# Low-cost round robot vacuum cleaner

**Who and why**
- For households that want floors kept clean between proper cleans and won't pay for mapping, an app or a dock.
- A round, suction-only robot vacuum. It drives until it meets something, then turns away.
- Cheap product; 50,000 a year.

**Size**
- Body no more than 340 mm across, soft bristles aside, and 90 mm high, to pass under furniture.
- No more than 1.8 kg.

**Cleaning**
- 550 Pa of suction, through a fine-dust filter.
- Sweeps right up to the skirting board.
- Holds at least 250 ml of dust, about 0.1 kg. The owner empties it without tools.
- Travels at 200 mm/s or more until the battery is flat.

**Power**
- 60 minutes of cleaning on hard floors per charge.
- Rated power 18 W.
- Recharges within 5 hours.
- The owner can change the battery with a screwdriver.

**Safety and behaviour**
- Notices furniture and walls with the whole front.
- Doesn't drive off a stair.
- Stops its drives when picked up.

**Must work with**
- Our adapter: 24 V DC, 0.6 A, barrel plug 5.5 x 2.1 mm.
- Our 38 kHz infrared remote control, from any side of the room.

**Environment**
- Dry rooms; dust, hair and grit.

**Open**
- Materials, processes and suppliers.

## Design

**What the brief asks of the structure**

I plan for 1.6 kg plus 0.1 kg of dust, so 1.7 × 9.81 = 16.7 N. Three cases matter:
- All the weight on one wheel, as the robot is set down askew: 17 N.
- A square hit at 290 mm/s: ½ × 1.7 × 0.29² = 0.07 J. Spread over 4 mm of bumper travel that would be 18 N, but the light lever springs take little of it; the peak at the stops has to be measured.
- An hour's run, which limits every motor's current.

**Decisions**

1. **The bin stands over the suction slot, with the fan behind it.** A rear drawer would be easy to reach. But behind the axle it would start about 50 mm from the slot, at the end of a flat dirty duct where dust settles. Here dirt rises 30 mm through a chimney and falls into the bin, and only filtered air travels on. The bin lifts out under a top lid. It holds about 275 ml below the filter.

2. **Two driven wheels, one front caster, battery in the nose.** A second caster at the rear could take load off the tyres on uneven floors. Without it the nose must stay heavy. The pack, about 250 g, lies 89 mm ahead of the axle, and the fan, about 90 g, 66 mm behind it: 22,000 against 6,000 g mm.

3. **The wheels swing on sprung arms.** The brush hubs hang 3 mm above the floor. With fixed wheels, whatever lifts the belly also lifts the tyres. Each arm is 48 mm long and drops 18°, which lowers the wheel 15 mm. A spring pulls about 6 N on a 26.7 mm lever: 6 × 26.7 / 47.8 = 3.4 N at the tyre. Two such springs can't carry the robot, so in normal running the arms rest on stops directly over the axles.

4. **Spur gears in a closed arm.** The ratio is (34/12)³ × 33/12 = 62.5, so 5,600 rpm gives 90 rpm and 290 mm/s on a 62 mm tyre. A worm is smaller. But if its friction doubled the wheels' current, the run would fall from 75 to 64 minutes, and an aged pack would miss the hour.
   - Drag of a tenth of the weight needs 0.84 N × 31 mm = 0.026 N m a wheel; the drive is rated at 0.1 N m.
   - Current is limited at 0.3 N m. The last mesh then carries 0.3 / 0.0099 = 30 N. It has module 0.6 for this; the faster meshes have 0.5. The acetal pinion's teeth see about 30 / (3.7 × 0.6 × 0.3) = 45 MPa and yield at about 65; repeated stalls are to be tested.
   - The 4 mm steel shaft runs in two sintered bushes. With 17 N on the tyre, 6.5 mm from the nearer bush's middle, it sees 110 N mm / 6.1 mm³ = 18 MPa.

5. **Two side brushes feed the slot.** They turn inward at 5,200 / 31 = 168 rpm. Their tips reach 175 mm from the middle, 21 mm past the bumper's side. A rubber blade behind the 64 x 11 mm slot stops what the air misses.

6. **A small closed impeller and soft seals.** At 58 mm and 13,000 rpm the rim runs at 39 m/s, where ρu² is about 1,870 Pa; 550 Pa asks for 29% of that. I expect about 4 l/s, so 5.7 m/s in the slot. The filter should take about 260 Pa of the pressure. Foam at the nozzle, bin rim, filter and fan duct is squeezed by 30%. The duct joint leans 20°, so the bin touches its foam only in the last 2.6 mm down, instead of rubbing along it all the way.

7. **Bumper, stairs and lifting.** The bumper covers the front half and floats on two pegs in diamond windows.
   - Two sprung levers carry flags that stand in optical switches on the main board; a hit moves them out. Microswitches behind the bumper would need leads of their own.
   - Beside the turret, an edge 70 to 75 mm up would pass over a plain bumper and meet the lid. So a brow on each side rises to 76 mm, above the lid's 75.5 and just below the turret's cone. The two reach as far out as the lid's raised middle.
   - Three infrared sensors watch the floor, at the nose and 62° to each side. The nose sensor is 34 mm ahead of the trailing caster roller: 0.12 s at full speed. The floor signal is only about 0.1 V, so each sensor has an amplifier on the main board, fed through a capacitor: it passes the sensor's pulses, not steady sunlight.
   - Nothing looks down at the rear. The controller therefore never backs the robot farther than it has driven forward since it last turned or was picked up; the wheel encoders count both ways.
   - A microswitch on each wheel housing opens as the wheel drops, and the controller stops all drives.

8. **A turret for the remote.** A window in the bumper would see forward only. A clear lens with a reflecting cone sees all round. It sets the height, 81 mm; the lid reaches 75.5.

9. **Twelve NiMH AA cells.** Running current is 2 × 0.07 (wheels) + 2 × 0.06 (brushes) + 0.5 (fan) + 0.04 (electronics) = 0.8 A. The 1,000 mAh pack gives 75 minutes; one of 850 mAh would give 64 when new, and miss the hour as it ages. Four lithium cells would be lighter, but need cell monitoring and a more exact charger. The pack has a fuse, a thermostat and a thermistor.

10. **One main board over the battery bay.** It carries the controller, motor switches, sensor amplifiers, charger, key and bumper switches. The battery's lead plugs in underneath, the others along the edges. The charging socket, main switch and battery have connectors that fit nowhere else. The fan, switch and charging leads run in combs beside the bin's well, and the wheel leads have slack for the swing.

**How the pieces are made**

- **Body, lid, bin, housings, fan:** injection-moulded ABS, clear for bin and bin cover. At 50,000 a year moulds pay. Most walls are 1.5 to 2 mm with 0.55° of draft; faces on which mould halves shut lean 3° or more.
- **Gears, bumper levers, caster carrier and roller:** moulded acetal, which slides with little wear.
- **Brush gear cases:** moulded nylon.
- **Motor pinions:** brass, turned and hobbed, pressed on knurled shafts.
- **Wheel shafts and caster stem:** headed steel.
- **Tyres:** TPE moulded over ABS hubs, keyed at the rim.
- **Brush hubs:** TPU moulded round nylon tufts.
- **Gaskets and pads:** die-cut foam. **Scraper blade:** extruded rubber, cut to length.
- **Bought:** motors, pack, filter, switches, connectors, bushes, pins, magnets, screws.

**Assembly, from the chassis up**

1. Snap in main switch and charging socket; fit drop sensors and caster.
2. Build each wheel arm, hook it into its housing with the spring, and screw the housing down. The wheel plate closes the pivots from below.
3. Add brush drives, nozzle and fan.
4. Screw down the main board and plug in the leads.
5. Insert the bin; close with the upper shell, which carries lid, button, top plate and bumper levers.
6. Plug in the receiver, hang the bumper and screw on its retainer.
7. Fit the scraper. Plug in the pack while it lies beside its bay, then fit pack, door and brushes.

For service, two screws free the battery door and one frees each brush.

**Check against the brief**

- **Width 340 mm:** met, 307 over the rubber strip; to be checked again with the larger bin.
- **Height 90 mm:** met, 81.
- **Mass 1.8 kg:** 1.6 as modelled. To be checked with the larger body, for which 1.8 − 1.6 = 0.2 kg is left.
- **Dust 250 ml:** missed in use. The gross volume is about 275, but past about 180, level dust begins to cover the inlet flap. The bin must grow by 250 − 180 = 70 ml and the body with it, for which the brief leaves 340 − 307 = 33 mm of width. The brushes must gain as much reach as the body, or its nose keeps them off the skirting. Bin and filter come out without tools.
- **Suction 550 Pa:** to be tested. It falls as the pack drains: 550 at 15 V would be 550 × (11.8 / 15)² = 340 at cut-off. The buyer must say whether 550 has to last; if so, the fan needs a faster motor, throttled on a full pack.
- **Fine dust:** an E11 cassette; sealing to be tested.
- **Skirting:** met alongside it, with 21 mm of reach past the side; head-on, the tips only just reach it.
- **Speed 200 mm/s:** met, 290 at 15 V and about 290 × 11.8 / 15 = 228 at cut-off.
- **60 minutes:** to be tested. A new pack works out at 1.0 Ah / 0.8 A = 75 minutes, and still at 60 when a fifth is lost.
- **18 W:** met. With the wheels at their rated 0.15 A each, the total is 0.96 A × 14.4 V = 14 W. Fan starts and stalls exceed it briefly.
- **5 hours' charge:** to be tested. 1.0 Ah / 0.25 A = 4 h, so about 4.7 with losses. The main switch must be on.
- **Battery change:** met, two screws.
- **Furniture:** bumper switching to be tested at its ends and on the brows, which shield the lid.
- **Stairs:** to be tested. The amplifiers' gain is to be found on dark and sunlit floors. In reverse, the robot has only its count of the way back to rely on. Slip or a push can falsify it; if trials at an edge show this, a drop sensor must be added at the rear.
- **Picked up:** missed. The switch may open as late as 14 of the 15 mm of drop, which leaves 1 mm in hand. It must open nearer half-way, with a lever that yields for the rest of the drop, as the present one already lies flat at the end of it; the exact point has to be worked out, so that door strips don't stop the robot.
- **Adapter:** met, with a 5.5 x 2.1 socket and a 24 V charger input. The step-down charger draws less than the 0.25 A it gives, of the 0.6 A allowed.
- **Remote:** range to be tested.
- **Dust, hair and grit:** to be tested. The gears are closed in, but hair can wind round the caster's axle and the wheel shafts; how the owner clears it has to be worked out.
- **Cheap product:** not costed.

Also open: 3 mm under the brush hubs limits the door strips it can cross, so the buyer must be asked how high these are; and the brushed fan motor's life is unproven and needs an endurance run before release.

The model that follows doesn't yet have the larger bin, with its body and brushes, or the earlier lift switch. Both hold up its release.

design.py (build123d, millimetres) builds the pieces and their assembly, and ends with product, the parts list, where each made piece names the folder of its shop programs. Its other words: bodies: what moves as one, the first standing still; joins: how the copies of a body hold; joints: a tree, each at 0 in the pose drawn; stops: copies that meet at the end of a range; couples: gears, screws, belts and cables; followers: pushed along until they touch; rolls: how it runs on the floor; springs: their two ends; cables: drawn only; order: each copy with the way it comes from, and how far; show: about six seconds of the product at work; along: threaded on before the wire is fixed; bends: pressed aside as the other moves; limbs: a latch, tab or flap that bends as part of its piece; yearly: how many are made in a year; spec: the ratings, loads, sizes and flows of such a product; drives: what moves each axis; tools: tool points with their payload. Part 1 of 3:

FILE: design.py
"""Round suction-only robot vacuum cleaner. The nose points to -y, the robot's left side is +x."""

import functools
import math

from build123d import *


# Mouldings
wall, thin, draft_angle = 2, 1.6, 0.55
shut_angle = 3  # the lean of edges along which the mould's halves shut on each other
corner_r, root_r, boss_root = 0.8, 0.6, 0.5  # inside corners: between walls, at the roots of ribs and blades, and round bosses
pilot, through, boss_d, head_d = 2.1, 2.9, 5.4, 5.6  # for 2.6 tapping screws
small_pilot, small_through = 1.75, 2.4  # for 2.2 tapping screws

# Body
body_r = 150
under, floor, pad_top, seam, deck, top = 8, 10, 12, 25, 68, 70
nose_r, step_z, skirt_r = 133.5, 13.5, 138.8
belly_r, belly_edge = 128, 15.6
belly_slope = (belly_edge - under) / (body_r - 0.3 - belly_r)
shell_end, bumper_end = 9, 3
screw_wells = [(52.5, -115), (134, 22), (69.5, 114)]
well_top = 48
plate_r, rim_r_inner, shoulder_z, shoulder_r = 131, 132.6, 63.4, 10
plate_screws = [(55, -71.5), (11, -71.5), (108, -55), (88, 85)]
plate_seat = 61
vent_rows, vent_pitch, vent_z = 6, 4, 43
vent_columns, vent_d = 17, 2.6
panel_angle, panel_r, panel_z, rocker_at, socket_at = 130.5, 138, 18.1, 6.5, -8.5
gate_mark, gate_pip, wheel_plate_gate = (0, 17.5), (0, -45), (56.8, -24)

# Lid and button
lid_r, lid_y, lid_front = 93, 11, -64
bonnet_h, scoop_depth = 5.5, 3.8
hinge_y, hinge_z, hinge_x, hinge_d, neck_r, neck_w, neck_t = -73, 65.9, 33, 4, 9, 20, 3.6
recess_y, recess_r, recess_depth = 81, 41, 4
magnet_at, magnet_d, magnet_h, magnet_gap = (45, 83), 5, 2, 0.2
button_y, button_w, button_travel, button_play, lamp_x = -92, 22, 0.3, 0.5, 7

# Bumper
bumper_r, bumper_y, bumper_travel, bumper_float = 151, -3, 4, 1.8
strip_z, strip_h, strip_t, strip_half_arc = 50, 12, 3.5, 85
retainer_r, retainer_step, guard_x = 136, 140.5, 12.6
cup_r, cup_top, cup_angles = 144.7, 45, (-162, -126, -90, -54, -18)
peg_at, peg_d = (142, -11.5), 3.3
turret_y, turret_d, receiver_z, lens_z, cap_z = -139.5, 21, 69.4, 73.6, 79
brow_r, brow_top, brow_from, brow_to = 139, 76, 6, 29  # higher than the lid, and from beside the turret as far out as the lid's bonnet
lever_at, lever_z, lever_tip, flag_arm = (30, -122), 57, (40, -8.7), 34
lever_spring_x, lever_spring_d, lever_spring_y, lever_spring_length = 12, 5, -0.5, 12.5
drop_r, drop_angles, drop_w, drop_d = 134.4, (-152, -90, -28), 21, 6
drop_eye, drop_mask = 5.2, 1.2  # from a drop sensor's middle to each lens, and the thickness of the masks under them

# Wheel arms
wheel_d, wheel_w, track, axle_z, tread_blocks = 62, 18, 185, 31, 20
pivot_y, pivot_z, arm_x, arm_r, arm_w, arm_drop = -17, 27, 103, 14, 16, 18
fine, coarse, shift = 0.5, 0.6, 0.3  # gear modules and profile shift
pinion_teeth, cluster_teeth, output_teeth = 12, 34, 33
stage = fine * (pinion_teeth + cluster_teeth) / 2
arm_length = 3 * stage + coarse * (pinion_teeth + output_teeth) / 2
arm_rise = math.degrees(math.asin((axle_z - pivot_z) / arm_length))
axle_y = pivot_y + arm_length * math.cos(math.radians(arm_rise))
wheel_ratio = (cluster_teeth / pinion_teeth) ** 3 * output_teeth / pinion_teeth
gear_z, gear_step, gear_w, output_z, output_web = 3.4, 2.5, 2.1, 10.9, 2
arm_screws = [(1.5 * stage, 10.7), (1.5 * stage, -10.7), (arm_length + 15.8, 0)]
motor_d, motor_screw_pitch, motor_thread, lug_x = 24.4, 17, 2.5, 9  # ends of a 370-size motor, whose screws may enter 2
motor_seat = 2.2
horn_at, horn_z, eye_d, finger_at = (-2, 27), 14.5, 2, (-3.2, 24.1)
shaft_d, shaft_z, shaft_length, shaft_flat, flat_r, knurl_length = 3.96, -17.5, 32.1, 10, 1.25, 3.7
pin_seat, gear_bore, pin_floor, pin_length = 2.05, 2.1, 0.9, 16  # on 2 mm pins, shut in between case and cover with 0.2 of float
pinion_w, pinion_bore, motor_knurl = 3.6, 2, 2.06
opening_x, opening_rear, opening_step, opening_front = (82, 103.5, 122.3), 63, 50.3, -34
ear_z, housing_ears = 19, [(76.4, 30), (93, 68.6), (100, -39.6)]
arm_roof, wheel_spring_d, wheel_spring_length = 47.4, 7, 58  # the spring from inside one hook to inside the other
lift_at, lift_hole, lift_t, lift_hinge = (101.2, -5), 4.75, 6.4, (-8, -8.02)  # KW11 microswitch
encoder_t, encoder_socket_x = 1, -17
wheel_plate_screws = [(68.3, 2.4), (62, -41.2), (126.9, -25)]

# Side brushes
brush_at, brush_r, brush_phase, tuft_slope, tuft_z = (90, -74), 85, -85, 17, 11.3
dish_r, dish_z = 31, 13
drive_angle, drive_z, drive_rim = 215, 16, 26.3
brush_teeth = (60, 10, 62)  # cluster wheel, cluster pinion, output gear
brush_stage = fine * (pinion_teeth + brush_teeth[0]) / 2
brush_ratio = brush_teeth[0] / pinion_teeth * brush_teeth[2] / brush_teeth[1]
drive_ears, drive_seat = [(30, 16.8), (30, -16.8), (-21.2, 0)], 22

# Caster
caster_y, caster_well_d, caster_roof, trail, roller_d, roller_w = -108, 43, 24, 8, 15, 15.6
stem_d, stem_length, stem_head_d, stem_head_h, stem_top, stem_float = 3, 17.6, 6, 1.2, 35.2, 0.5

# Battery and boards
door_w, door_rear, door_front, door_screw, tongue_x = 97, -28.8, -90, (33.5, -95.7), 26
door_gate = (door_w / 2, -58)
bay_half, bay_front, bay_rear, bay_roof = 44.1, -84.4, -31, 40.4
bay_window, bay_pad_x = (-27, 29, -73, -43), 36.5
cell_d, cell_length = 14.5, 50.5  # IEC HR6
board_z, board_t, board_screws = 48, 1.6, [(40, -40), (-40, -40), (0, -78)]
board_half, board_nose_half, board_rear, board_shoulder, board_front = 65, 45, -33, -82, -108
opto_at, flag_cover = (36.5, lever_at[1] + flag_arm), 1.25  # the flag reaches so far past the beam
socket_x, socket_y, ph_pitch, ph_axis = 58.5, -101.5, 2, 2.4  # JST PH, side entry
socket_sizes = {  # pitch; the body beside, ahead of and behind the pins; height
    "JST PH": (ph_pitch, 1.95, 6.25, 1.35, 4.8), "JST EH": (2.5, 2.5, 6.7, 1.5, 4.2), "Molex Micro-Latch": (2, 2, 6, 1.3, 4.6)}
supply_series = {"charger": "JST EH", "switch": "Molex Micro-Latch", "battery": "Molex Micro-Latch"}  # each of the supply's leads fits its own socket and no other
sockets = {  # ways, place, and the turn of the mouth from -y
    "fan": (2, (socket_x, -38), 90), "left wheel": (6, (socket_x, -56.4), 90), "left brush": (2, (socket_x, -76.8), 90),
    "charger": (2, (0.4 - socket_x, -37.4), -90), "switch": (2, (-socket_x, -45.2), -90), "right wheel": (6, (-socket_x, -56.4), -90), "right brush": (2, (-socket_x, -76.8), -90),
    "right drop": (3, (-socket_x, -68.6), -90), "nose drop": (3, (-14, socket_y), 0), "left drop": (3, (socket_x, -68.6), 90),
    "receiver": (4, (15, socket_y), 0),  # its fourth way is empty, so that it can't change places with a drop sensor's lead
    "battery": (3, (23, -61.5), 90),  # under the board, with 43 free ahead of its mouth in the window of the battery bay
}
receiver_socket_y = 4.9
comb_y, cable_ways = 46.4, [(70.3, 46), (76, 50)]  # x and z of the two runs beside the bin well

# Air path
slot_y, slot_w, slot_d = -18, 64, 11
scraper_screws = [(0, -4.4), (48.3, -14.3), (-48.3, -14.3)]
nozzle_top, nozzle_screw_x = 18.9, 39.5
bin_half, bin_front, bin_rear, bin_step, bin_rim, chimney_top = 58, -28.2, 54.4, 21, 52, 38
bin_wall, bin_gate = 1.5, (0, 33)
frame_z, duct_z, sill_top, duct_top, bin_top, duct_half, latch_y = 53.4, 54.9, 56, 62.5, 65, 27, 25
seal_foot, seal_tilt, seal_gap, seal_bar, seal_t, mouth_half = 55.6, 20, 2.1, 2.5, 3, 29.8  # the slanted joint of bin and fan duct
filter_y, filter_size, filter_pleats, filter_play, grid_z, filter_z = 22, (100, 44, 10), 42, 0.6, 47.15, 48.5
flap_t, weld_bead, tongue_h = 0.3, 0.3, 0.5
fan_y, fan_turn, fan_z, fan_face, fan_mount, impeller_d, blades = 97, 35, 40.6, 42.2, 44.3, 58, 7
fan_seat, leg_places, fan_screw_places = 19, [(47, 0), (41, 140), (44, 222)], [(41.6, -30), (37.2, 185), (35, 110)]  # radius, angle
impeller_z, blade_h, grommet_neck, sleeve_d, sleeve_length = 45, 5.4, 5.8, 4, 4.2

LOW = (Align.CENTER, Align.CENTER, Align.MIN)


# Sketches and features that many pieces share

def polar(r, angle, at=(0, 0)):
    return (at[0] + r * math.cos(math.radians(angle)), at[1] + r * math.sin(math.radians(angle)))


def pair(*places):
    """The places and their mirror images on the robot's right side."""
    return [(side * x, y) for x, y in places for side in (1, -1)]


def outline(*corners):
    """A polygon; a corner's third number is its radius."""
    with BuildSketch() as s:
        Polygon(*[c[:2] for c in corners], align=None)
        for x, y, *radius in corners:
            if any(radius):
                fillet(s.vertices().sort_by_distance((x, y, 0))[0], radius[0])
    return s.sketch


def oblong(x0, x1, y0, y1, radius=0):
    with BuildSketch() as s:
        with Locations(((x0 + x1) / 2, (y0 + y1) / 2)):
            Rectangle(abs(x1 - x0), abs(y1 - y0))
        if radius:
            fillet(s.vertices(), radius)
    return s.sketch


def discs(places, d):
    with BuildSketch() as s:
        with Locations(*places):
            Circle(d / 2)
    return s.sketch


def both(sketch):
    """The sketch and its mirror image across the robot's middle."""
    with BuildSketch() as s:
        add(sketch)
        mirror(about=Plane.YZ)
    return s.sketch


def mirror_image(shape):
    return shape.mirror(Plane.YZ)


def prism(sketch, z0, z1, mode=Mode.ADD, lean=draft_angle, edge=0):
    """The sketch, true at z0, drawn up or down to z1 with draft: it narrows on the way. edge: the radius round its far end."""
    solids = []
    for face in sketch.faces():
        with BuildPart() as p:
            extrude(face, abs(z1 - z0), dir=(0, 0, 1))
            if lean and abs(z1 - z0) > 2.5:
                draft(p.faces().filter_by(lambda f: abs(f.normal_at().Z) < 0.5), Plane.XY, lean)
            if edge:
                fillet(p.edges().group_by(Axis.Z)[-1], edge)
            if z1 < z0:
                mirror(about=Plane.XY, mode=Mode.REPLACE)
        solids.append(Pos(0, 0, z0) * p.solid())
    return add(solids, mode=mode)


def rooted(sketch, z0, z1):
    """A prism that stands on a floor at z0, with a fillet round its root."""
    with BuildSketch() as foot:
        add(sketch)
        offset(amount=corner_r + 0.05)
    with BuildPart() as p:
        prism(foot.sketch, z0, z0 - 0.5)
        prism(sketch, z0, z1)
        fillet(valleys(p.part), corner_r)
    return add(p.part)


def posts(places, d, z0, z1, mode=Mode.ADD, lean=draft_angle):
    """Round bosses, d across at z0 and narrowing toward z1."""
    tip = d - 2 * abs(z1 - z0) * math.tan(math.radians(lean))
    with Locations(*[(x, y, min(z0, z1)) for x, y in places]):
        if lean and abs(z1 - z0) > 2.5:
            Cone(*((d / 2, tip / 2) if z1 > z0 else (tip / 2, d / 2)), abs(z1 - z0), align=LOW, mode=mode)
        else:
            Cylinder(d / 2, abs(z1 - z0), align=LOW, mode=mode)


def feet(places, d, z):
    """Bevels round the roots of bosses that stand on a floor at z."""
    with Locations(*[(x, y, z) for x, y in places]):
        Cone(d / 2 + boss_root, d / 2 - 0.1, boss_root + 0.1, align=LOW)


def holes(places, d, z0, z1, lean=0):
    posts(places, d, z0, z1, Mode.SUBTRACT, lean)


def pilots(places, mouth, end, d=pilot):
    """Cored holes for tapping screws, with a lead-in at the mouth."""
    holes(places, d + 0.05, mouth, end, draft_angle)
    holes(places, d + 0.6, mouth, mouth + math.copysign(0.5, end - mouth))


def lead_in(places, d, mouth, way):
    """Chamfers at the mouths of holes that run up (1) or down (-1) from there."""
    for at in places:
        turned([(0, mouth), (d / 2 + 0.4, mouth), (d / 2 - 0.1, mouth + 0.5 * way), (0, mouth + 0.5 * way)], at, Mode.SUBTRACT)


def block(x0, x1, y0, y1, z0, z1, mode=Mode.ADD, lean=draft_angle):
    return prism(oblong(x0, x1, y0, y1), z0, z1, mode, lean)


def turned(corners, at=(0, 0), mode=Mode.ADD, start=90, arc=360):
    """A body of revolution about an upright axis, from corners (r, z) or (r, z, radius)."""
    with BuildPart() as p:
        revolve(Plane.XZ * outline(*corners), Axis.Z, arc)
    return add(Pos(*at) * Rot(0, 0, start) * p.part, mode=mode)


def across(sketch, x0, x1, mode=Mode.ADD):
    """A side profile (y, z) drawn from x0 to x1."""
    return extrude(Plane.YZ.offset(x0) * sketch, x1 - x0, dir=(1, 0, 0), mode=mode)


def along(sketch, y0, y1, mode=Mode.ADD):
    """A front profile (x, z) drawn from y0 to y1."""
    return extrude(Plane.XZ.offset(-y0) * sketch, y1 - y0, dir=(0, 1, 0), mode=mode)


def creases(part, way):
    """The sharp edges of a part: 1 for those that stand out, -1 for those that lie in its inside corners."""
    sides = {}
    for face in part.faces():
        for edge in face.edges():
            sides.setdefault(edge, []).append((face, edge))
    found = ShapeList()
    for (first, edge), (second, _) in (two for two in sides.values() if len(two) == 2):
        at = edge @ 0.5
        if way * first.normal_at(at).cross(second.normal_at(at)).dot(edge % 0.5) > 0.3:
            found.append(edge)
    return found


def ridges(part):
    return creases(part, 1)


def valleys(part):
    return creases(part, -1)


def teeth(module, count, moved, first=0.0, backlash=0.1):
    """Involute spur teeth of 20 degrees; the first tooth points along the angle first."""
    pitch, pressure = module * count / 2, math.radians(20)
    base, root, tip = pitch * math.cos(pressure), pitch + module * (moved - 1.25), pitch + module * (moved + 1)
    involute = lambda a: math.tan(a) - a
    thick = module * (math.pi / 2 + 2 * moved * math.tan(pressure)) - backlash / 2
    half = lambda r: math.degrees(thick / 2 / pitch + involute(pressure) - involute(math.acos(min(base / r, 1))))
    foot = max(base, root)
    flank, edges = (foot, (foot + tip) / 2, tip), []
    for k in range(count):
        mid, after = first + 360 * k / count, first + 360 * (k + 1) / count
        rise, fall = [polar(r, mid - half(r)) for r in flank], [polar(r, mid + half(r)) for r in reversed(flank)]
        gap = [fall[-1], polar(root, mid + half(foot)), polar(root, after - half(foot)), polar(foot, after - half(foot))]
        gap = gap if foot > root else gap[1:3]
        edges += [Edge.make_three_point_arc(*rise), Edge.make_line(rise[-1], fall[0]), Edge.make_three_point_arc(*fall)]
        edges += [Edge.make_line(a, b) for a, b in zip(gap, gap[1:])]
    return Face(Wire(edges))


def ahead_of(y):
    """Plan of all that lies ahead of a shell's end, which slants forward over the shoulder."""
    return both(outline((0, y - 5), (142, y - 5), (158, y + 5), (170, y + 5), (170, -170), (0, -170)))


def radial(angle, r=0.0):
    """A frame on the body's axis whose x points outward at that angle."""
    return Rot(0, 0, angle) * Pos(r, 0)


drive_frames = [Pos(*brush_at) * Rot(0, 0, drive_angle), Pos(-brush_at[0], brush_at[1]) * Rot(0, 0, 180 - drive_angle)]
drive_screws = [tuple((frame * Pos(*ear)).position)[:2] for frame in drive_frames for ear in drive_ears]
cups = [polar(cup_r, a, (0, bumper_y)) for a in cup_angles]
fan_legs, fan_screws = [polar(*p) for p in leg_places], [polar(*p) for p in fan_screw_places]
fan_posts = [(x, y + fan_y) for x, y in fan_legs]
nozzle_screws = pair((nozzle_screw_x, slot_y))
# The corners of the bumper's travel. A push from the side drives it back as well, so that the near lever turns 4.2 degrees and the far one 1.2
bumper_corners = [(0, 0), (bumper_float, bumper_float), (bumper_float, bumper_travel - bumper_float), (0, bumper_travel), (-bumper_float, bumper_travel - bumper_float), (-bumper_float, bumper_float)]


# Chassis

@functools.cache
def chassis_body(inset=0.0):
    """The tray's outside; with an inset, the room that lies so far inside it."""
    rim = seam + 3 * bool(inset)
    with BuildPart() as rear:
        turned([(0, under + inset), (belly_r - inset / 6, under + inset), (body_r - 0.3 - inset, belly_edge + 0.7 * inset, 6 - inset), (body_r - inset, rim), (0, rim)])
        prism(ahead_of(shell_end + inset), 30, 0, Mode.SUBTRACT, -draft_angle)
    with BuildPart() as p:
        turned([(0, under + inset), (nose_r - inset, under + inset, 1.5 - inset / 2), (nose_r + 0.1 - inset, step_z + inset, corner_r), (skirt_r - 0.15 - inset, step_z + inset, corner_r * inset / wall), (skirt_r - inset, rim), (0, rim)])
        block(-150, 150, shell_end - 4 + inset, 150, 30, 0, Mode.SUBTRACT, -draft_angle)
        add(rear.part)
    return p.part


def door_plan(more=0.0):
    x, y = door_screw
    with BuildSketch() as s:
        add(oblong(-door_w / 2 - more, door_w / 2 + more, door_front - more, door_rear + more, 3 + more))
        add(both(outline((x + 10 + more, -85), (x + 10 + more, y - 5.5 - more, 5 + more), (x - 7 - more, y - 5.5 - more, 5 + more), (x - 16 - more, -85))))
        with Locations((0, caster_y)):
            Circle(caster_well_d / 2 + 1.9 - min(more, 0.5), mode=Mode.SUBTRACT)
    return s.sketch


def wheel_plate_plan(more=0.0):
    inner, outer, rear, front = wheel_plate_gate[0] - more, 124.3 + more, -2 + more, -46.5 - more
    with BuildSketch() as s:
        add(outline((inner, front, 3 + more), (119 + more, front, 3 + more), (outer, -32), (outer, -8 + more), (opening_x[0] + more, -8 + more), (opening_x[0] + more, rear), (inner, rear, 3 + more)))
        for x, y in wheel_plate_screws[::2]:
            with Locations((x, y - 2) if y > 0 else (x - 2, y)):
                SlotCenterToCenter(4, 8.4 + 2 * more, rotation=90 * (y > 0))
    return s.sketch


def wheel_room_plan(more=0.0):
    """Plan of the room for a wheel and its arm."""
    a, b, c = opening_x
    return outline((a - more, opening_front - more, 1 + more), (c + more, opening_front - more, 1 + more), (c + more, opening_step + more, 1.5 + more),
                   (b + more, opening_step + more), (b + more, opening_rear + more, 1 + more), (a - more, opening_rear + more, 1 + more))


def wheel_opening_plan():
    """The wheel's room, widened where the saddles of the wheel plate come through."""
    with BuildSketch() as s:
        add(wheel_room_plan())
        add(oblong(78.5, 90, pivot_y - 14.4, pivot_y + 14.4))
        add(oblong(115, 124.15, pivot_y - 4.4, pivot_y + 4.4))
    return s.sketch


def bin_plan(more=0.0):
    return oblong(-bin_half - more, bin_half + more, bin_front - more, bin_rear + more, 6 + more)


def slot_plan(more=0.0):
    return oblong(-slot_w / 2 - more, slot_w / 2 + more, slot_y - slot_d / 2 - more, slot_y + slot_d / 2 + more, 0.8 + more)


def drop_plan(more=0.0):
    return oblong(-drop_d / 2 - more, drop_d / 2 + more, -drop_w / 2 - more, drop_w / 2 + more, max(1 + more, 0.5))


def underside_hollows(more=0.0, mode=Mode.SUBTRACT):
    """Battery bay, caster well, brush dishes, screw wells and the rebates of door and wheel plates."""
    low = under - 2
    prism(oblong(-bay_half - more, bay_half + more, bay_front - more, bay_rear + more, 2 + more), low, bay_roof + more, mode, edge=corner_r + more)
    prism(discs([(0, caster_y)], caster_well_d + 2 * more), low, caster_roof + more, mode, edge=corner_r + more)
    for at in pair(brush_at):
        turned([(0, low), (dish_r + 6 + 3 * more, low), (16, dish_z + more, 8), (0, dish_z + more)], at, mode)
    with BuildPart() as wells:
        posts(pair(*screw_wells), 8.8 + 2 * more, low, well_top - wall + more)
        chamfer(wells.edges().group_by(Axis.Z)[-1], boss_root)
    add(wells.part, mode=mode)
    prism(door_plan(0.2 + more), under - 0.4, floor + more, mode, 0)
    for side in (wheel_plate_plan(0.2 + more), mirror_image(wheel_plate_plan(0.2 + more))):
        prism(side, under - 0.4, floor + more, mode, 0)


def panel_recess():
    """Room for the main switch and the charging socket, in a frame whose x points outward."""
    with BuildPart() as p:
        with BuildSketch(Plane.YZ.offset(panel_r)):
            add(oblong(-15.5, 15.5, 4, seam - 1.7, 1))
        extrude(amount=20, taper=-1)
        with BuildSketch(Plane.YZ.offset(panel_r - 1.9)):
            with Locations((rocker_at, panel_z)):
                Rectangle(13.6, 8.6)
            with Locations((socket_at, panel_z)):
                Circle(4.05)
        extrude(amount=2)
    return p.part


def chassis_openings(mode=Mode.SUBTRACT):
    """What the upper mould half cuts through the floor."""
    for side in (wheel_opening_plan(), mirror_image(wheel_opening_plan())):
        prism(side, pad_top + 0.5, under - 0.5, mode)
    for x in (tongue_x, -tongue_x):
        block(x - 5.3, x + 5.3, door_rear + 0.1, door_rear + 2.8, pad_top + 0.5, under + 1, mode)
    for a in drop_angles:
        prism(radial(a, drop_r) * drop_plan(0.35), seam + 0.5, under + 1.5, mode)


@functools.cache
def make_chassis():
    root = floor - 0.5
    with BuildPart() as inside:
        # Walls round the hollows of the underside
        rooted(oblong(-bay_half - wall, bay_half + wall, bay_front - wall, bay_rear + 1.7, 4), pad_top, bay_roof + wall)
        rooted(discs([(0, caster_y)], caster_well_d + 3.3), floor, caster_roof + wall)
        posts([(0, caster_y)], 7, caster_roof + 1, stem_top - stem_float)
        for at in pair(brush_at):
            turned([(0, root), (dish_r + 2, root), (16.4, dish_z + wall, 8), (0, dish_z + wall)], at)
        posts(pair(*screw_wells), 12.4, root, well_top + 2)
        prism(door_plan(1.9), root, pad_top, lean=0)
        with BuildSketch() as seat:
            add(wheel_plate_plan(2))
            add(wheel_room_plan(2.3))
        prism(both(seat.sketch), root, pad_top, lean=0)
        prism(radial(panel_angle) * oblong(panel_r - 1.8, 155, -17.5, 17.5), root, seam)
        # Bin well, notched for fingers and the fan duct, with combs for the long leads
        with BuildPart() as well:
            prism(bin_plan(2.4), floor, deck - wall - 0.2)
            prism(both(oblong(bin_half + 1.2, 79.8, comb_y - 1.1, comb_y + 1.1)), floor, 53)
            prism(bin_plan(3.4), floor, root)
            prism(both(oblong(bin_half, 81, comb_y - 3, comb_y + 3)), floor, root)
            fillet(valleys(well.part).filter_by(lambda e: e.center().Z < bin_rim), corner_r)
            prism(bin_plan(0.6), deck - wall, floor, Mode.SUBTRACT, edge=corner_r)
            for x, z in cable_ways:
                prism(both(oblong(x - 1.4, x + 1.4, comb_y - 2, comb_y + 2)), 53, z - 1.4, Mode.SUBTRACT)
            block(-70, 70, latch_y - 19, latch_y + 19, deck, 46, Mode.SUBTRACT)
            block(-mouth_half - 1, mouth_half + 1, 40, 70, deck, duct_z - 3.4, Mode.SUBTRACT)
        # Ribs that keep the bin against the duct's gasket
        prism(both(oblong(38.9, 41.1, bin_front - 1.6, bin_front + 0.25)), root, bin_rim - 2)
        # Screw bosses and board rests
        bosses = [(pair(*housing_ears), ear_z, 11), (pair(*wheel_plate_screws), 18.5, floor), (pair(door_screw), 18.5, floor), (scraper_screws, 16.5, under),
                  (nozzle_screws, nozzle_top - 1.5, 10), (drive_screws, drive_seat, 14.8), (fan_posts, fan_seat, 10.5)]
        for places, z, _ in bosses:
            posts(places, boss_d, root, z)
        posts(board_screws, boss_d, bay_roof + 1, board_z)
        feet([*pair(*housing_ears[:2]), *scraper_screws, *nozzle_screws, *[at for at in fan_posts if math.hypot(*at) < belly_r - boss_d]], boss_d, floor)
        feet(pair(housing_ears[2], *wheel_plate_screws[:2], door_screw), boss_d, pad_top)
        feet(board_screws, boss_d, bay_roof + wall)
        feet([(0, caster_y)], 7, caster_roof + wall)
        posts(pair((40, -79)), 3, bay_roof + 1, board_z)
        with BuildPart(mode=Mode.SUBTRACT):
            block(-170, 170, -170, 170, 0, seam + 2.5, lean=0)
            add(chassis_body(1), mode=Mode.SUBTRACT)
    with BuildPart() as p:
        add(chassis_body())
        # Round pad under the fan, with the label's recess
        with BuildPart():
            add(Pos(0, 0, -0.8) * chassis_body())
            posts([(0, fan_y)], 84, 20, 0, Mode.INTERSECT, 0)
        block(-31, 31, 80, 117, under - 1, under - 0.4, Mode.SUBTRACT)
        add(chassis_body(wall), mode=Mode.SUBTRACT)
        add(inside.part)
        turned([(body_r - 1.95, seam - 0.5), (body_r - 1.05, seam - 0.5), (body_r - 1.05, seam + 1.5), (body_r - 1.95, seam + 1.5)], start=5, arc=170)
        # Drop sensor pockets with their raised frames
        for a in drop_angles:
            prism(radial(a, drop_r) * drop_plan(1.65), under - 0.5, seam)
            prism(radial(a, drop_r) * drop_plan(0.2), under - 0.5, under + 0.3, Mode.SUBTRACT)
        # Ears with diamond windows, which centre the bumper and end its travel
        x, y = peg_at
        with BuildSketch() as window:
            add(Pos(x, y) * outline(*bumper_corners))
            offset(amount=1.6)
        prism(both(outline((skirt_r - 1.5, y - 5), (x + 1, y - 5, 1), (x + 4.5, y + 0.5, 2), (x + 4.5, y + 3.5, 2), (x + 1, y + 9, 1), (skirt_r - 1.5, y + 9))), seam - wall, seam)
        prism(both(window.sketch), seam - wall, seam, Mode.SUBTRACT)
        underside_hollows()
        # Room for the vestiges of the gates on the door and the wheel plates
        for x, y in (door_gate, *pair(wheel_plate_gate)):
            block(x - 0.7, x + 0.7, y - 2.5, y + 2.5, under, floor, Mode.SUBTRACT, 0)
        chassis_openings()
        for a in drop_angles:
            prism(radial(a, drop_r) * oblong(-1.5, 1.5, 0, drop_w / 2 + 2), seam, seam - 4, Mode.SUBTRACT)  # room for the vestige of the housing's gate
            for side in (1, -1):
                prism(radial(a, drop_r) * oblong(-2.3, 2.3, side * 0.8, side * (drop_w / 2 - 0.7), 0.5), under, under + 2, Mode.SUBTRACT)
        prism(slot_plan(), under, floor, Mode.SUBTRACT)
        add(Rot(0, 0, panel_angle) * panel_recess(), mode=Mode.SUBTRACT)
        prism(radial(panel_angle) * oblong(panel_r - 5, panel_r - 0.5, -15.5, -9, 1), under, under + 2.4, Mode.SUBTRACT)
        # Bevelled mouths of the screw wells
        for x, y in pair(*screw_wells):
            r = math.hypot(x, y)
            slope = belly_slope * (r > belly_r)
            with Locations(radial(math.degrees(math.atan2(y, x)), r) * Pos(0, 0, under + (r - belly_r) * slope) * Rot(0, -math.degrees(math.atan(slope)), 0) * Pos(0, 0, -0.5)):
                Cone(5.9, 3.9, 2, align=LOW, mode=Mode.SUBTRACT)
        # Gate dimple
        holes([gate_mark], 19, under, under + 0.3)
        posts([gate_mark], 7, under + 0.5, under - 0.8)
        # Holes
        for places, z, end in bosses:
            bore = small_pilot if places is nozzle_screws else pilot
            pilots(places, *((end, z) if end in (floor, under) and places is not nozzle_screws else (z, end)), bore)
        pilots(board_screws, board_z, bay_roof + 1)
        holes(board_screws, through, bay_roof, bay_roof + 1)
        holes([(0, fan_y)], 36, floor - 0.9, floor)  # room for the fan motor's lugs
        holes([bin_gate], 9, floor - 0.6, floor)  # room for the vestige of the bin's gate
        holes(pair(*screw_wells), through, well_top - wall, well_top)
        holes(pair(*screw_wells), 6, well_top, well_top + 2)
        holes([(0, caster_y)], stem_d + 0.2, caster_roof, stem_top)
        holes(pair(brush_at), 10.4, dish_z - 1, dish_z + wall + 0.1)
        prism(oblong(*bay_window, 3), bay_roof, bay_roof + wall, Mode.SUBTRACT)  # for finger and thumb on the pack's plug, and its folded lead
    return p.part


def sunk_holes(places, face, depth):
    """Through holes in a plate, with seats for the screws' heads in its underside."""
    holes(places, through, face, face + depth)
    holes(places, head_d, face, face + 1)


@functools.cache
def make_battery_door():
    with BuildPart() as p:
        prism(door_plan(), under, floor)
        for x in (tongue_x, -tongue_x):
            block(x - 5, x + 5, door_rear - 1, door_rear + 2.4, under + 1.05, floor)
        sunk_holes(pair(door_screw), under, wall)
    return p.part


@functools.cache
def make_battery_pad():
    with BuildPart() as p:
        block(-6, 6, -15, 15, 0, 2)
    return p.part


def scraper_plan():
    return both(outline((0, 2), (37, 2, 6), (56.2, -11.8, 2), (55.6, -26.5, 0.5), (36.5, -10.4), (0, -10.4)))


@functools.cache
def make_scraper_holder():
    with BuildPart() as p:
        prism(scraper_plan(), under, under - 2.4)
        chamfer(p.edges().group_by(Axis.Z)[0], 0.4)
        # Lips along the wings
        extrude(Pos(0, 0, under - 2.4) * both(outline((37.1, -10.1), (54.9, -25.1), (54.9, -23.3), (38, -9))), 1.5, dir=(0, 0, -1), taper=8)
        # Rebate and groove that grip the blade
        block(-blade_length / 2 - 0.1, blade_length / 2 + 0.1, -11, -7.5, under - 0.8, under, Mode.SUBTRACT)
        block(-blade_length / 2 - 0.1, blade_length / 2 + 0.1, -8.9, -7.5, under - 1.45, under, Mode.SUBTRACT)
        sunk_holes(scraper_screws, under - 2.4, 2.4)
    return p.part


blade_section, blade_length = [(-7.6, 8), (-11.5, 8), (-11.8, 6), (-13.2, 0.6), (-12.4, 0.6), (-10.5, 6), (-10.5, 7), (-8.8, 7), (-8.8, 6.5), (-7.6, 6.5)], 70


@functools.cache
def make_scraper_blade():
    with BuildPart() as p:
        across(outline(*blade_section), -blade_length / 2, blade_length / 2)
    return p.part


# Upper shell, top plate, lid and button

@functools.cache
def shell_body():
    with BuildPart() as p:
        turned([(0, seam), (body_r, seam), (body_r - 0.8, shoulder_z, shoulder_r), (142.5, 67.6), (142.3, top, 0.8), (rim_r_inner + 1.2, top, 1), (rim_r_inner, deck), (0, deck)])
        prism(ahead_of(shell_end), seam - 1, top + 1, Mode.SUBTRACT, -draft_angle)
        turned([(0, seam), (skirt_r, seam), (skirt_r - 0.6, deck, 0.4), (0, deck)], start=-90)
    return p.part


@functools.cache
def shell_room(skin=wall):
    """The room under a skin of that thickness."""
    with BuildPart() as p:
        turned([(0, seam - 1), (body_r - skin, seam - 1), (body_r - 0.8 - skin, shoulder_z - 0.57 * skin, shoulder_r - skin), (142.4 - skin, 67.6 - 0.62 * skin), (142.3 - skin, top - skin), (rim_r_inner + 1 + skin, top - skin), (rim_r_inner + skin / 2, deck - skin), (0, deck - skin)])
        prism(ahead_of(shell_end + skin), top + 1, seam - 2, Mode.SUBTRACT)
        turned([(0, seam - 1), (skirt_r - 0.9 * skin, seam - 1), (skirt_r - 0.6 - 0.9 * skin, deck - skin, 0.45 * skin), (0, deck - skin)], start=-90)
    return p.part


def deck_pockets(more=0.0, mode=Mode.SUBTRACT):
    """What is sunk into the deck: cups for the top plate's bosses and the magnets, the button's pocket, hinge beds and finger scoops."""
    high = deck + 0.1 if more < 1.5 else deck - 1
    posts(pair(*plate_screws), 6.2 + 2 * more, high, plate_seat - more, mode)
    posts(pair(magnet_at), magnet_d + 3.4 + 2 * more, high, deck - magnet_h - magnet_gap - more, mode, 0)
    posts(pair(magnet_at), magnet_d + 0.1 + 2 * more, deck - magnet_h, deck - 2 * magnet_h - magnet_gap - more, mode, 0)
    half = button_w / 2 + 1.9 + more
    prism(oblong(-half, half, button_y - half, button_y + half, 7 + more), high, 65.4 - more, mode)
    for x, y in pair((hinge_x, hinge_y)):
        block(x - neck_w / 2 - 4.3 - more, x + neck_w / 2 + 4.3 + more, y - hinge_d / 2 - 0.15 - more, y + hinge_d / 2 + 0.15 + more, high, hinge_z - hinge_d / 2 - 0.05 - more, mode, shut_angle * (0 < more < thin))
    finger_scoops(more, mode)


def finger_scoops(more=0.0, mode=Mode.SUBTRACT):
    """They open into the bin's well."""
    with BuildPart() as scoop:
        prism(oblong(bin_half + 2.4 - (0 if more else 4), 76 + more, latch_y - 16 - more, latch_y + 16 + more), deck, 50, lean=shut_angle)
        along(outline((50, 54 - more), (62 + more / 2, 54 - more), (76 + 1.4 * more, deck), (76 + 1.4 * more, top), (50, top)), -10, 60, Mode.INTERSECT)
    add([scoop.part, mirror_image(scoop.part)], mode=mode)


def lever_windows(mode=Mode.SUBTRACT):
    """Their inner edges keep the flags in line with the switches while the bumper is off."""
    prism(both(oblong(47.7, 69.7, -133, -116)), lever_z + 4, seam - 1, mode, -shut_angle)


def peg_windows(mode=Mode.SUBTRACT):
    """Windows in the deck through which the mould forms the tops of the spring pegs."""
    x, y = lever_at[0] + lever_spring_x, lever_at[1] + lever_spring_y + lever_spring_length
    with BuildPart() as windows:
        prism(both(oblong(x - 2.6, x + 2.6, y - 3.1, y + 2)), deck + 0.1, lever_z, lean=shut_angle)
        block(-x - 5, x + 5, y - 5, y + 0.25, deck + 0.1, lever_z, Mode.INTERSECT)
    add(windows.part, mode=mode)


def turret_notch(mode=Mode.SUBTRACT):
    """The way for the receiver's lead. It is open at the seam, so the shell comes down over the lead."""
    block(-5.5, 5.5, turret_y - 4, turret_y + 13, deck + 0.1, seam, mode, shut_angle)


def vent_holes():
    with BuildPart() as p:
        with BuildSketch(Plane.XZ.offset(-140)):
            with Locations((0, vent_z)), GridLocations(vent_pitch, vent_pitch, vent_columns, vent_rows):
                Circle(vent_d / 2)
        extrude(amount=-15)
    return p.part


@functools.cache
def make_upper_shell():
    root = deck - 1
    with BuildPart() as p:
        add(shell_body())
        add(shell_room(), mode=Mode.SUBTRACT)
        turned([(body_r - 2.5, seam - 1), (body_r - 0.95, seam - 1), (body_r - 0.95, seam + 1.7), (body_r - 2.5, seam + 1.7)], mode=Mode.SUBTRACT, start=4.7, arc=170.6)
        lever_windows()
        # Bosses, lever posts, spring seats and the ribs that hold the drop sensors down
        with BuildPart():
            posts(pair(*screw_wells), 6, top - 1.5, well_top)
            add(Pos(0, 0, -1) * shell_body(), mode=Mode.INTERSECT)
        posts(pair(lever_at), 8, root, lever_z + 4.1)
        posts(pair(lever_at), 5.3, lever_z + 4.1, lever_z - 4.2)
        x, y = lever_at[0] + lever_spring_x, lever_at[1] + lever_spring_y + lever_spring_length
        prism(both(oblong(x - 3.5, x + 3.5, y, y + 1.8)), root, lever_z - 3.5)
        for a in drop_angles:
            for side in (-9.5, 9.5):
                prism(radial(a) * oblong(drop_r - 1.5, skirt_r - 1.3, side - 0.9, side + 0.9), root, seam)
        deck_pockets(thin, Mode.ADD)
        posts([(0, button_y)], 7.6, 65, 59.5)
        posts([gate_pip], 7, top, root, lean=0)
        deck_pockets()
        peg_windows()
        with Locations(*[Pos(px, y + 0.5, lever_z) * Rot(90, 0, 0) for px in (x, -x)]):
            Cone(1.8, 1.5, 2.7, align=LOW)
        # Openings for bin, finger recess, hinge necks and the turret's lead
        prism(bin_plan(0.9), deck, deck - wall, Mode.SUBTRACT)
        block(-mouth_half - 0.9, mouth_half + 0.9, bin_rear, seal_y(bin_top) + 0.9, deck, deck - wall, Mode.SUBTRACT)
        with BuildSketch() as recess:
            with Locations((0, recess_y)):
                Circle(recess_r + 1.5)
            add(oblong(-50, 50, 92, 130), mode=Mode.INTERSECT)
        prism(recess.sketch, deck, deck - wall, Mode.SUBTRACT)
        prism(both(oblong(hinge_x - neck_w / 2 - 0.3, hinge_x + neck_w / 2 + 0.3, hinge_y - hinge_d / 2 - 0.6, hinge_y + neck_r + neck_t + 0.6)), deck, 61.5, Mode.SUBTRACT, 0)
        turret_notch()
        add(vent_holes(), mode=Mode.SUBTRACT)
        pilots(pair(*screw_wells), well_top, deck - 3)
        pilots(pair(lever_at), lever_z - 4.2, deck - 3)
        holes(pair(*plate_screws), through, plate_seat - wall, plate_seat)
        holes([(0, button_y)], 4.3, 59, 66)
        holes([(lamp_x, button_y)], 4, 63, 66)
    return p.part


def lid_plan(more=0.0):
    with BuildSketch() as s:
        with Locations((0, lid_y)):
            Circle(lid_r + more)
        add(oblong(-100, 100, lid_front - 1.4 * more, 120), mode=Mode.INTERSECT)
    return s.sketch


def button_plan(more=0.0):
    return oblong(-button_w / 2 - more, button_w / 2 + more, -button_w / 2 - more, button_w / 2 + more, 5.5 + more)


def finger_bowl(lower=0.0, mode=Mode.SUBTRACT):
    """The dish of the finger recess, of which the lid's opening leaves a crescent."""
    brim = top + 1 - lower
    turned([(0, top - recess_depth - lower), (recess_r - 5.5 + lower / 3, top - recess_depth - lower, 9), (recess_r + 0.5 + lower / 3 + lower / 2, brim), (0, brim)], (0, recess_y), mode, -90)


@functools.cache
def make_top_plate():
    with BuildPart() as p:
        turned([(0, deck), (plate_r, deck), (plate_r - 0.1, top, 0.8), (0, top)])
        finger_bowl(1.9, Mode.ADD)
        finger_bowl()
        prism(lid_plan(0.6), top + 1, 60, Mode.SUBTRACT, 0)
        fillet(p.edges().filter_by(GeomType.LINE).filter_by(Axis.X).group_by(Axis.Z)[-1], 0.8)
        prism(Pos(0, button_y) * button_plan(0.4), top, deck, Mode.SUBTRACT)
        with BuildSketch() as stop:  # the turret's stop, with room to its sides
            with Locations((0, turret_y + bumper_travel - bumper_float)):
                SlotCenterToCenter(1.6, turret_d + 0.1 + 2 * bumper_float)
        prism(stop.sketch, deck, top, Mode.SUBTRACT)
        posts(pair(*plate_screws), boss_d, deck, plate_seat)
        pilots(pair(*plate_screws), plate_seat, deck + 0.4)
    return p.part


def ease(t):
    t = min(max(t, 0), 1)
    return t * t * (3 - 2 * t)


def bonnet_line(y, z):
    """The lid's cross section at y: flat wings, a raised bonnet and the scoop down its middle."""
    run, ramp = (y - lid_front) / (lid_y + lid_r - lid_front), min(max((y - lid_front + 1) / 22, 0), 1)
    rise = bonnet_h * math.sin(ramp * math.pi / 2) ** 1.3 * (1 - ease((y + 42) / 152))
    sunk = scoop_depth * ease((y + 47) / 11) * (1 - ease((y + 40) / 125))
    foot, crest, brim, bed = (68 - 26 * run) - 12 * (1 - ease(ramp * 1.4)), 46 - 13 * run, 22.5 - 4 * run, 15
    heights = [(bed, rise - sunk), (brim, rise), (crest, rise), (foot, 0), (lid_r + 3, 0)]
    knots = [Vector(-x, y, z + h) for x, h in reversed(heights)] + [Vector(x, y, z + h) for x, h in heights]
    bend = lambda a, b: Vector((b.X - a.X) / 3, 0, 0)
    return [Edge.make_bezier(a, a + bend(a, b), b - bend(a, b), b) for a, b in zip(knots, knots[1:])]


@functools.cache
def lid_skin(z0, z1):
    """The layer between two copies of the lid's surface, whose wings lie at z0 and z1."""
    sections = []
    for y in range(lid_front - 1, lid_y + lid_r + 5, 4):
        upper, lower = bonnet_line(y, z1), bonnet_line(y, z0)
        sections.append(Wire([*upper, Edge.make_line(upper[-1] @ 1, lower[-1] @ 1), *lower, Edge.make_line(lower[0] @ 0, upper[0] @ 0)]))
    return Solid.make_loft(sections)


def neck_width(mode=Mode.INTERSECT):
    """The room between the leaning sides of the left hinge's neck."""
    block(hinge_x - neck_w / 2, hinge_x + neck_w / 2, -80, -55, top, 50, mode, shut_angle)


@functools.cache
def make_lid():
    with BuildPart() as p:
        add(lid_skin(deck, top))
        prism(lid_plan(), 60, 80, Mode.INTERSECT, 0)
        # Goose-neck hinges, each with two ribs that lead its load into the bonnet
        outer, back = neck_r + neck_t, deck - hinge_z
        with BuildSketch() as side:
            with Locations((hinge_y, hinge_z)):
                Circle(outer)
                Circle(neck_r, mode=Mode.SUBTRACT)
            add(oblong(hinge_y, -50, 40, hinge_z), mode=Mode.INTERSECT)
            add(outline((hinge_y - back, hinge_z), (hinge_y - 1.5, hinge_z - outer, 1), (hinge_y, hinge_z - outer), (hinge_y + back, hinge_z - neck_r - 1), (hinge_y + back, hinge_z)))
            add(oblong(hinge_y + neck_r, hinge_y + outer, hinge_z, deck + 1.6))
        with BuildPart() as neck:
            across(side.sketch, hinge_x - neck_w, hinge_x + neck_w)
            neck_width()
            with Locations(Pos(hinge_x, hinge_y, hinge_z) * Rot(0, 90, 0)):
                Cylinder(hinge_d / 2, neck_w + 8)
            with BuildPart():
                for x in (hinge_x - neck_w / 2 + 1.5, hinge_x + neck_w / 2 - 1.5):
                    block(x - 0.6, x + 0.6, -65, -20, top + bonnet_h, deck)
                across(outline((-61, deck + 0.3), (-40, deck + 0.3), (-26, 74.2), (-44, 74.4), (-50, 73.6), (-55, 72.1), (-61, 69.5)), 0, 60, Mode.INTERSECT)
        add([neck.part, mirror_image(neck.part)])
        # Seats for the magnets, and ribs that hold the bin down on the nozzle's gasket
        posts(pair(magnet_at), magnet_d + 2.3, deck + 0.5, deck - magnet_h)
        holes(pair(magnet_at), magnet_d + 0.1, deck, deck - magnet_h)
        prism(both(oblong(29.4, 30.6, slot_y - 2, slot_y + 10)), deck + bonnet_h, bin_top)
    return p.part


button_foot = deck - button_play - 1.2


@functools.cache
def make_button():
    with BuildPart() as p:
        prism(button_plan(), deck - button_play, top + 0.3)
        chamfer(p.edges().group_by(Axis.Z)[-1], 0.5)
        # The flange stays clear of the top plate, so that the key is never held down
        prism(button_plan(1.5), button_foot, deck - button_play)
        prism(button_plan(-1.5), button_foot, top - 1.3, Mode.SUBTRACT)
        with BuildSketch() as rim:
            add(button_plan(-1.1))
            add(button_plan(-1.6), mode=Mode.SUBTRACT)
        prism(rim.sketch, top + 0.1, top + 0.3, Mode.SUBTRACT)
        posts([(0, 0)], 4.1, top - 1.3, board_z + board_t + 7)
    return p.part


# Bumper

def bumper_room(skin=wall, mode=Mode.SUBTRACT):
    with BuildPart() as room:
        turned([(0, seam - 1), (bumper_r - skin, seam - 1), (bumper_r - 0.8 - skin, shoulder_z - 0.57 * skin, shoulder_r - skin), (143 - 0.8 * skin, 67.6 - 0.62 * skin), (142.8 - 0.8 * skin, top - 0.9 * skin), (0, top - 0.9 * skin)], (0, bumper_y))
        # A leaning land inside each end
        prism(both(oblong(bumper_r - skin - 0.3, 170, bumper_y + 2, 30)), seam - 1, top, Mode.SUBTRACT, -shut_angle)
    add(room.part, mode=mode)


@functools.cache
def make_bumper():
    centre, turret = (0, bumper_y), [(0, turret_y)]
    with BuildPart() as p:
        turned([(135, seam), (bumper_r, seam), (bumper_r - 0.8, shoulder_z, shoulder_r), (143, 67.6), (142.8, top, 0.8), (135, top, 0.8)], centre)
        posts(turret, turret_d + 0.2, 61, lens_z)
        bumper_room()
        prism(ahead_of(bumper_end), seam, lens_z + 1, Mode.INTERSECT)
        # Brows beside the turret, which meet what would pass over the bumper and strike the lid
        for a in (brow_from - 90, -brow_to - 90):
            turned([(brow_r - 1.1, top - 1), (brow_r + 1.1, top - 1), (brow_r + 1, brow_top, 0.6), (brow_r - 1, brow_top, 0.6)], centre, start=a, arc=brow_to - brow_from)
        # Bosses for the retainer, tied to the wall
        with BuildPart():
            posts(cups, boss_d + 0.2, deck, cup_top)
            for a in cup_angles:
                prism(Pos(*centre) * radial(a, cup_r) * oblong(0, 5, -0.8, 0.8), deck, cup_top)
            bumper_room(1, Mode.INTERSECT)
        pilots(cups, cup_top, 62.5)
        holes(turret, 17.6, lens_z, receiver_z, draft_angle)
        holes([(0, turret_y + 4.6)], 7.4, deck, receiver_z)
        # Fine line where the mould's ends meet
        for a in (-strip_half_arc - 91, strip_half_arc - 89.2):
            turned([(bumper_r - 0.2, seam), (bumper_r + 1, seam), (bumper_r + 1, 58), (bumper_r - 0.87, 58)], centre, Mode.SUBTRACT, a, 0.2)
    return p.part


def strip_seat(z):
    """The bumper's outer radius at height z."""
    return bumper_r - 0.8 * (z - seam) / (shoulder_z - seam)


@functools.cache
def make_bumper_strip():
    low, high = strip_z - strip_h / 2, strip_z + strip_h / 2
    outer = strip_seat(strip_z) + strip_t
    end_y = bumper_y - outer * math.cos(math.radians(strip_half_arc))
    with BuildPart() as p:
        turned([(strip_seat(low), low), (outer, low, 1), (outer, high, 1), (strip_seat(high), high)], (0, bumper_y))
        with BuildSketch() as side:
            add(oblong(-170, end_y, low - 0.2, high + 0.2, strip_h / 2))
        across(side.sketch, -170, 170, Mode.INTERSECT)
    return p.part


def retainer_wells(mode=Mode.SUBTRACT):
    posts(cups, 5.8, under, cup_top - wall, mode)


@functools.cache
def make_retainer():
    centre, low = (0, bumper_y), step_z - 2.3
    with BuildPart() as p:
        turned([(retainer_r, low + 0.6), (retainer_step - 0.6, low + 0.6), (retainer_step, low), (bumper_r - 0.6, low, 9.5), (bumper_r, seam),
                (bumper_r - wall, seam), (bumper_r - 0.5 - wall, low + wall, 7.5), (retainer_r, low + wall)], centre)
        prism(ahead_of(bumper_end), seam, 0, Mode.INTERSECT)
        with BuildPart():
            posts(cups, 8.1, low, cup_top)
            for a in cup_angles:
                prism(Pos(*centre) * radial(a, cup_r) * oblong(0, 6, -2.8, 2.8), low, seam)
            posts(pair(peg_at), peg_d, low, seam + 1)
            prism(both(oblong(peg_at[0], bumper_r, peg_at[1] - 1.1, peg_at[1] + 1.1)), low, seam - wall - 0.3)
            turned([(130, low + 1), (bumper_r - 1.6, low + 1, 8.5), (bumper_r - 1, 50), (130, 50)], centre, Mode.INTERSECT)
        # Guards ahead of the nose sensor
        for x in (-guard_x, guard_x):
            across(outline((-143.7, low + 1), (-143.7, under + 0.7, 1), (-147, under + 1.4, 2), (-151, low + 4.4)), x - 0.75, x + 0.75)
        posts([cups[2]], 8, low + 3, low)
        # Notches round the drop sensors, the eyes beside them, and a slit near each end
        for a in drop_angles:
            with BuildSketch() as swept:
                for x, y in bumper_corners:
                    add(Pos(-x, -y) * radial(a, drop_r - 2) * oblong(-4.5, 4.5, -11.7, 11.7))
                make_hull()
                offset(amount=2.5)
            prism(swept.sketch, low - 0.1, low + wall + 0.4, Mode.SUBTRACT)
        prism(both(radial(-22, 140.2) * oblong(-1.4, 1.4, -4, 4, 1.2)), low - 0.1, low + wall + 0.1, Mode.SUBTRACT)
        prism(both(oblong(130, 139, -17.1, -15.9)), low - 0.1, low + wall + 0.1, Mode.SUBTRACT)
        retainer_wells()
        holes(cups, through, cup_top - wall, cup_top)
    return p.part

@functools.cache
def make_turret_lens():
    r, seat = turret_d / 2, receiver_z + 1
    with BuildPart() as p:
        turned([(7.3, seat), (8.7, seat), (8.74, lens_z), (r, lens_z), (r - 0.1, cap_z), (6, cap_z), (0, cap_z - 2.8), (0, cap_z - 4.2), (6.2, cap_z - 1.5), (7.2, cap_z - 1.5)])
    return p.part


@functools.cache
def make_turret_cap():
    with BuildPart() as p:
        turned([(0, cap_z + 2), (turret_d / 2 - 0.05, cap_z + 2, 0.7), (turret_d / 2, cap_z), (5.9, cap_z), (4, cap_z - 0.88), (3.4, cap_z - 0.88), (2, cap_z + 0.2), (0, cap_z + 0.2)])
    return p.part


@functools.cache
def make_bumper_lever():
    edge = opto_at[0] + flag_cover - lever_at[0]  # it moves 3.6 in a square hit, and 2.5 at the least on the side that is struck
    with BuildSketch() as plan:
        with Locations(Pos(lever_tip[0] / 2, lever_tip[1] / 2) * Rot(0, 0, math.degrees(math.atan2(lever_tip[1], lever_tip[0])))):
            Rectangle(math.hypot(*lever_tip), 2.6)
        with Locations(lever_tip):
            Circle(2.4)
        add(oblong(lever_spring_x - 3, lever_spring_x + 3, -3, lever_spring_y))
        add(outline((-1, 0), (1, 0), (1, flag_arm - 0.8), (edge, flag_arm - 0.8), (edge, flag_arm + 0.8), (-1, flag_arm + 0.8)))
    with BuildPart() as p:
        for way in (1, -1):
            prism(plan.sketch, 0, 2.5 * way)
            posts([(0, 0)], 8.6, 0, 4 * way)
        with Locations(Pos(lever_spring_x, lever_spring_y - 0.5) * Rot(-90, 0, 0)):
            Cone(1.8, 1.5, 2.7, align=LOW)
        holes([(0, 0)], 5.5, -4, 4)
        holes([lever_tip], 2, -2.5, 2.5)
    return p.part


# Drop sensors and caster

@functools.cache
def make_drop_housing():
    with BuildPart() as p:
        prism(drop_plan(0.25), seam - board_t, under + 2.5)
        prism(oblong(-2.18, 2.18, 0.6, drop_w / 2 - 1, 0.5), seam - board_t, under + 2.5, Mode.SUBTRACT)
        prism(oblong(-2.18, 2.18, -drop_w / 2 + 1, -0.6, 0.5), seam - board_t, under + 2.5, Mode.SUBTRACT)
        # Masks shut each chamber's outer half, so that the beams cross at the floor and part below it
        for side in (1, -1):
            block(-2.5, 2.5, side * drop_eye, side * (drop_w / 2 - 0.5), under + 2.5, under + 2.5 + drop_mask)
    return p.part


@functools.cache
def make_drop_window():
    with BuildPart() as p:
        prism(drop_plan(), 0, 1)
    return p.part


def carrier_pocket(more=0.0, mode=Mode.SUBTRACT):
    half = roller_w / 2 + 0.4 + more
    prism(oblong(-half, half, -trail - 8.3 - more, -trail + 8.3 + more, 1 + more), 3, roller_d + 0.7 + more, mode, edge=corner_r + more)


@functools.cache
def make_caster_carrier():
    r, axle = caster_well_d / 2 - 1.3, roller_d / 2
    with BuildPart() as p:
        turned([(0, 3.8), (r - 0.3, 5.4, 7), (r, 21), (r - thin, 21), (r - 0.3 - thin, 6.9, 5.4), (0, 5.4)])
        with BuildPart():
            carrier_pocket(1.5, Mode.ADD)
            block(-12.8, 12.8, -trail - 2.6, -trail + 2.6, 3, axle + 2.6)
            block(-0.7, 0.7, 1, r, 3, 17)
            turned([(0, 4.6), (r - 1, 6.1, 6.2), (r - 0.8, 21), (0, 21)], mode=Mode.INTERSECT)
        posts([(0, 0)], 7.2, 4.8, caster_roof)
        fillet(valleys(p.part).filter_by(lambda e: e.center().Y > -4), boss_root)
        carrier_pocket()
        with BuildSketch() as seat:
            with Locations((-trail, axle)):
                Circle(1.02)
            add(outline((-trail - 0.86, axle), (-trail - 0.86, axle - 1.2), (-trail - 1.2, 3), (-trail + 1.2, 3), (-trail + 0.86, axle - 1.2), (-trail + 0.86, axle)))
        across(seat.sketch, -11.2, 11.2, Mode.SUBTRACT)
        holes([(0, 0)], stem_d - 0.05, stem_top - stem_length, caster_roof)  # the stem is pressed to this floor, which leaves its float
        holes([(0, 0)], stem_d + 0.5, caster_roof - 0.4, caster_roof)
    return p.part


@functools.cache
def make_caster_roller():
    r, half = roller_d / 2, roller_w / 2
    with BuildPart() as p:
        turned([(1.1, -half), (2.4, -half), (2.5, -1), (4.6, -1), (4.8, -half), (r - 1.1, -half), (r, -half / 2, 12), (r, half / 2, 12), (r - 1.1, half), (4.8, half), (4.6, 1), (2.5, 1), (2.4, half), (1.1, half)])
    return p.part


@functools.cache
def make_caster_stem():
    with BuildPart() as p:
        turned([(0, -stem_length), (stem_d / 2 - 0.3, -stem_length), (stem_d / 2, 0.5 - stem_length), (stem_d / 2, 0), (stem_head_d / 2, 0), (stem_head_d / 2, stem_head_h, 0.3), (0, stem_head_h)])
    return p.part


# Wheel arms. Their frame lies on the pivot, with x toward the axle and z outboard.

def arm_plan(radius):
    with BuildSketch() as s:
        with Locations((arm_length / 2, 0)):
            SlotCenterToCenter(arm_length, 2 * radius)
    return s.sketch


def arm_outside_plan():
    with BuildSketch() as s:
        add(arm_plan(arm_r))
        with Locations(arm_screws[2]):
            Circle(2.8)
    return s.sketch


gear_pins = [(k * stage, 0) for k in (1, 2, 3)]
horn_edge = [(horn_at[0] + 4, arm_r - 1.5), (horn_at[0] + 0.6, horn_at[1] - 4)]
motor_screws = [(0, motor_screw_pitch / 2), (0, -motor_screw_pitch / 2)]


@functools.cache
def make_left_gear_case():
    axle = [(arm_length, 0)]
    with BuildPart() as p:
        prism(arm_outside_plan(), arm_w, 0)
        prism(arm_plan(arm_r - thin), arm_w, 1.8, Mode.SUBTRACT, edge=corner_r)
        # Sleeve round the motor, which is the inner trunnion
        posts([(0, 0)], 27.65, 0, -24, lean=0.7)
        turned([(0, -24), (motor_d / 2 + 0.35, -24), (motor_d / 2 + 0.06, 0, root_r), (0, 0)], mode=Mode.SUBTRACT)
        # Horn with an eye for the spring and a finger for the lift switch
        x, y = horn_at
        prism(outline((x - 5, arm_r - 1.5), *horn_edge, (x + 0.6, y), (x - 2.2, y)), horn_z - 1.5, horn_z + 1.5, lean=0)
        posts([horn_at], eye_d + 2.6, horn_z - 1.5, horn_z + 1.5, lean=0)
        holes([horn_at], eye_d, horn_z - 1.5, horn_z + 1.5)
        posts([finger_at], 2.4, horn_z - 1.5, horn_z - 6)
        # Bosses for pins, bushes and screws
        feet(gear_pins, 4.6, 1.8)
        feet(axle, 8.6, 1.8)
        for k, pin in enumerate(gear_pins):
            face = gear_z + k * gear_step - 0.2
            posts([pin], 4.6, 1, face)
            holes([pin], pin_seat, pin_floor, face)
            lead_in([pin], pin_seat, face, -1)
        posts(axle, 8.6, 1, output_z - 0.2)
        posts(axle, 9, 0, -6)
        fillet(valleys(p.part).filter_by(lambda e: e.is_closed and abs(e.center().Z) < 0.1), boss_root)
        posts(arm_screws[:2], 4.7, 1, arm_w)
        posts(motor_screws, 8.2, 1, motor_seat)
        seat, inner = 2.98, output_z - 4.2
        turned([(0, -6), (seat + 0.25, -6), (seat, -4.6), (seat, -2), (2.35, -2), (2.5, inner), (seat, inner), (seat, inner + 2.6), (seat + 0.25, output_z), (0, output_z)], axle[0], Mode.SUBTRACT)
        pilots(arm_screws, arm_w, 2, small_pilot)
        holes([(0, 0)], 6.5, 0, 1.8)
        holes(motor_screws, 3.2, 0, motor_seat)
    return p.part


@functools.cache
def make_right_gear_case():
    with BuildPart() as p:
        add(make_left_gear_case())
        mirror(about=Plane.XZ, mode=Mode.REPLACE)
    return p.part


@functools.cache
def make_gear_cover():
    face = arm_w + wall
    with BuildPart() as p:
        prism(arm_outside_plan(), arm_w, face)
        posts([(0, 0)], 8, face, face + 3.6)  # outer trunnion with its thrust collar
        posts([(0, 0)], 12, face, face + 0.9)
        holes([(0, 0)], 4.8, arm_w, face + 2, draft_angle)
        # Spigots that place it in the case, and the pip that backs the shaft as the wheel is pressed on
        with BuildSketch() as spigots:
            add(arm_plan(arm_r - thin - 0.08))
            add(arm_plan(arm_r - thin - 1.4), mode=Mode.SUBTRACT)
            add(oblong(2, arm_length - 2, -arm_r, arm_r), mode=Mode.SUBTRACT)
        prism(spigots.sketch, arm_w, arm_w - 1.5)
        chamfer(p.edges().group_by(Axis.Z)[0], 0.3)
        posts([(arm_length, 0)], 3.6, arm_w, shaft_z + shaft_length + 0.2)
        for pin, z in zip(gear_pins, (gear_z + 5, gear_z + gear_step + 5, output_z + 4.1)):
            posts([pin], 4.6, arm_w, z)
            holes([pin], pin_seat, z, pin_floor + pin_length + 0.2)
            lead_in([pin], pin_seat, z, 1)
        holes(arm_screws, small_through, arm_w, face)
        holes(arm_screws, 4.6, face - 1, face)
    return p.part


def cluster(wheel_teeth, module, small_teeth, small_z0, small_z1):
    """A wheel and its pinion, running on a 2 mm pin."""
    with BuildPart() as p:
        extrude(teeth(fine, wheel_teeth, -shift, 180 / wheel_teeth), gear_w, dir=(0, 0, 1))
        extrude(Pos(0, 0, small_z0) * teeth(module, small_teeth, shift), small_z1 - small_z0, dir=(0, 0, 1))
        holes([(0, 0)], gear_bore, min(small_z0, 0), max(small_z1, gear_w))
    return p.part


@functools.cache
def make_cluster_gear():
    return cluster(cluster_teeth, fine, pinion_teeth, gear_w, 4.8)


@functools.cache
def make_third_gear():
    return cluster(cluster_teeth, coarse, pinion_teeth, gear_w, 6.4)


@functools.cache
def make_output_gear():
    with BuildPart() as p:
        extrude(teeth(coarse, output_teeth, -shift), knurl_length, dir=(0, 0, 1))
        turned([(4.2, output_web), (7, output_web), (7.1, knurl_length), (4.1, knurl_length)], mode=Mode.SUBTRACT)
        holes([(0, 0)], shaft_d - 0.06, 0, knurl_length)
    return p.part


@functools.cache
def make_pinion():
    with BuildPart() as p:
        extrude(teeth(fine, pinion_teeth, shift), pinion_w, dir=(0, 0, 1))
        holes([(0, 0)], pinion_bore, 0, pinion_w)
    return p.part


@functools.cache
def make_wheel_shaft():
    with BuildPart() as p:
        Cylinder(shaft_d / 2, shaft_length, align=LOW)
        chamfer(p.edges().filter_by(GeomType.CIRCLE), 0.3)
        block(flat_r, 3, -3, 3, 0, shaft_flat, Mode.SUBTRACT, 0)
    return p.part
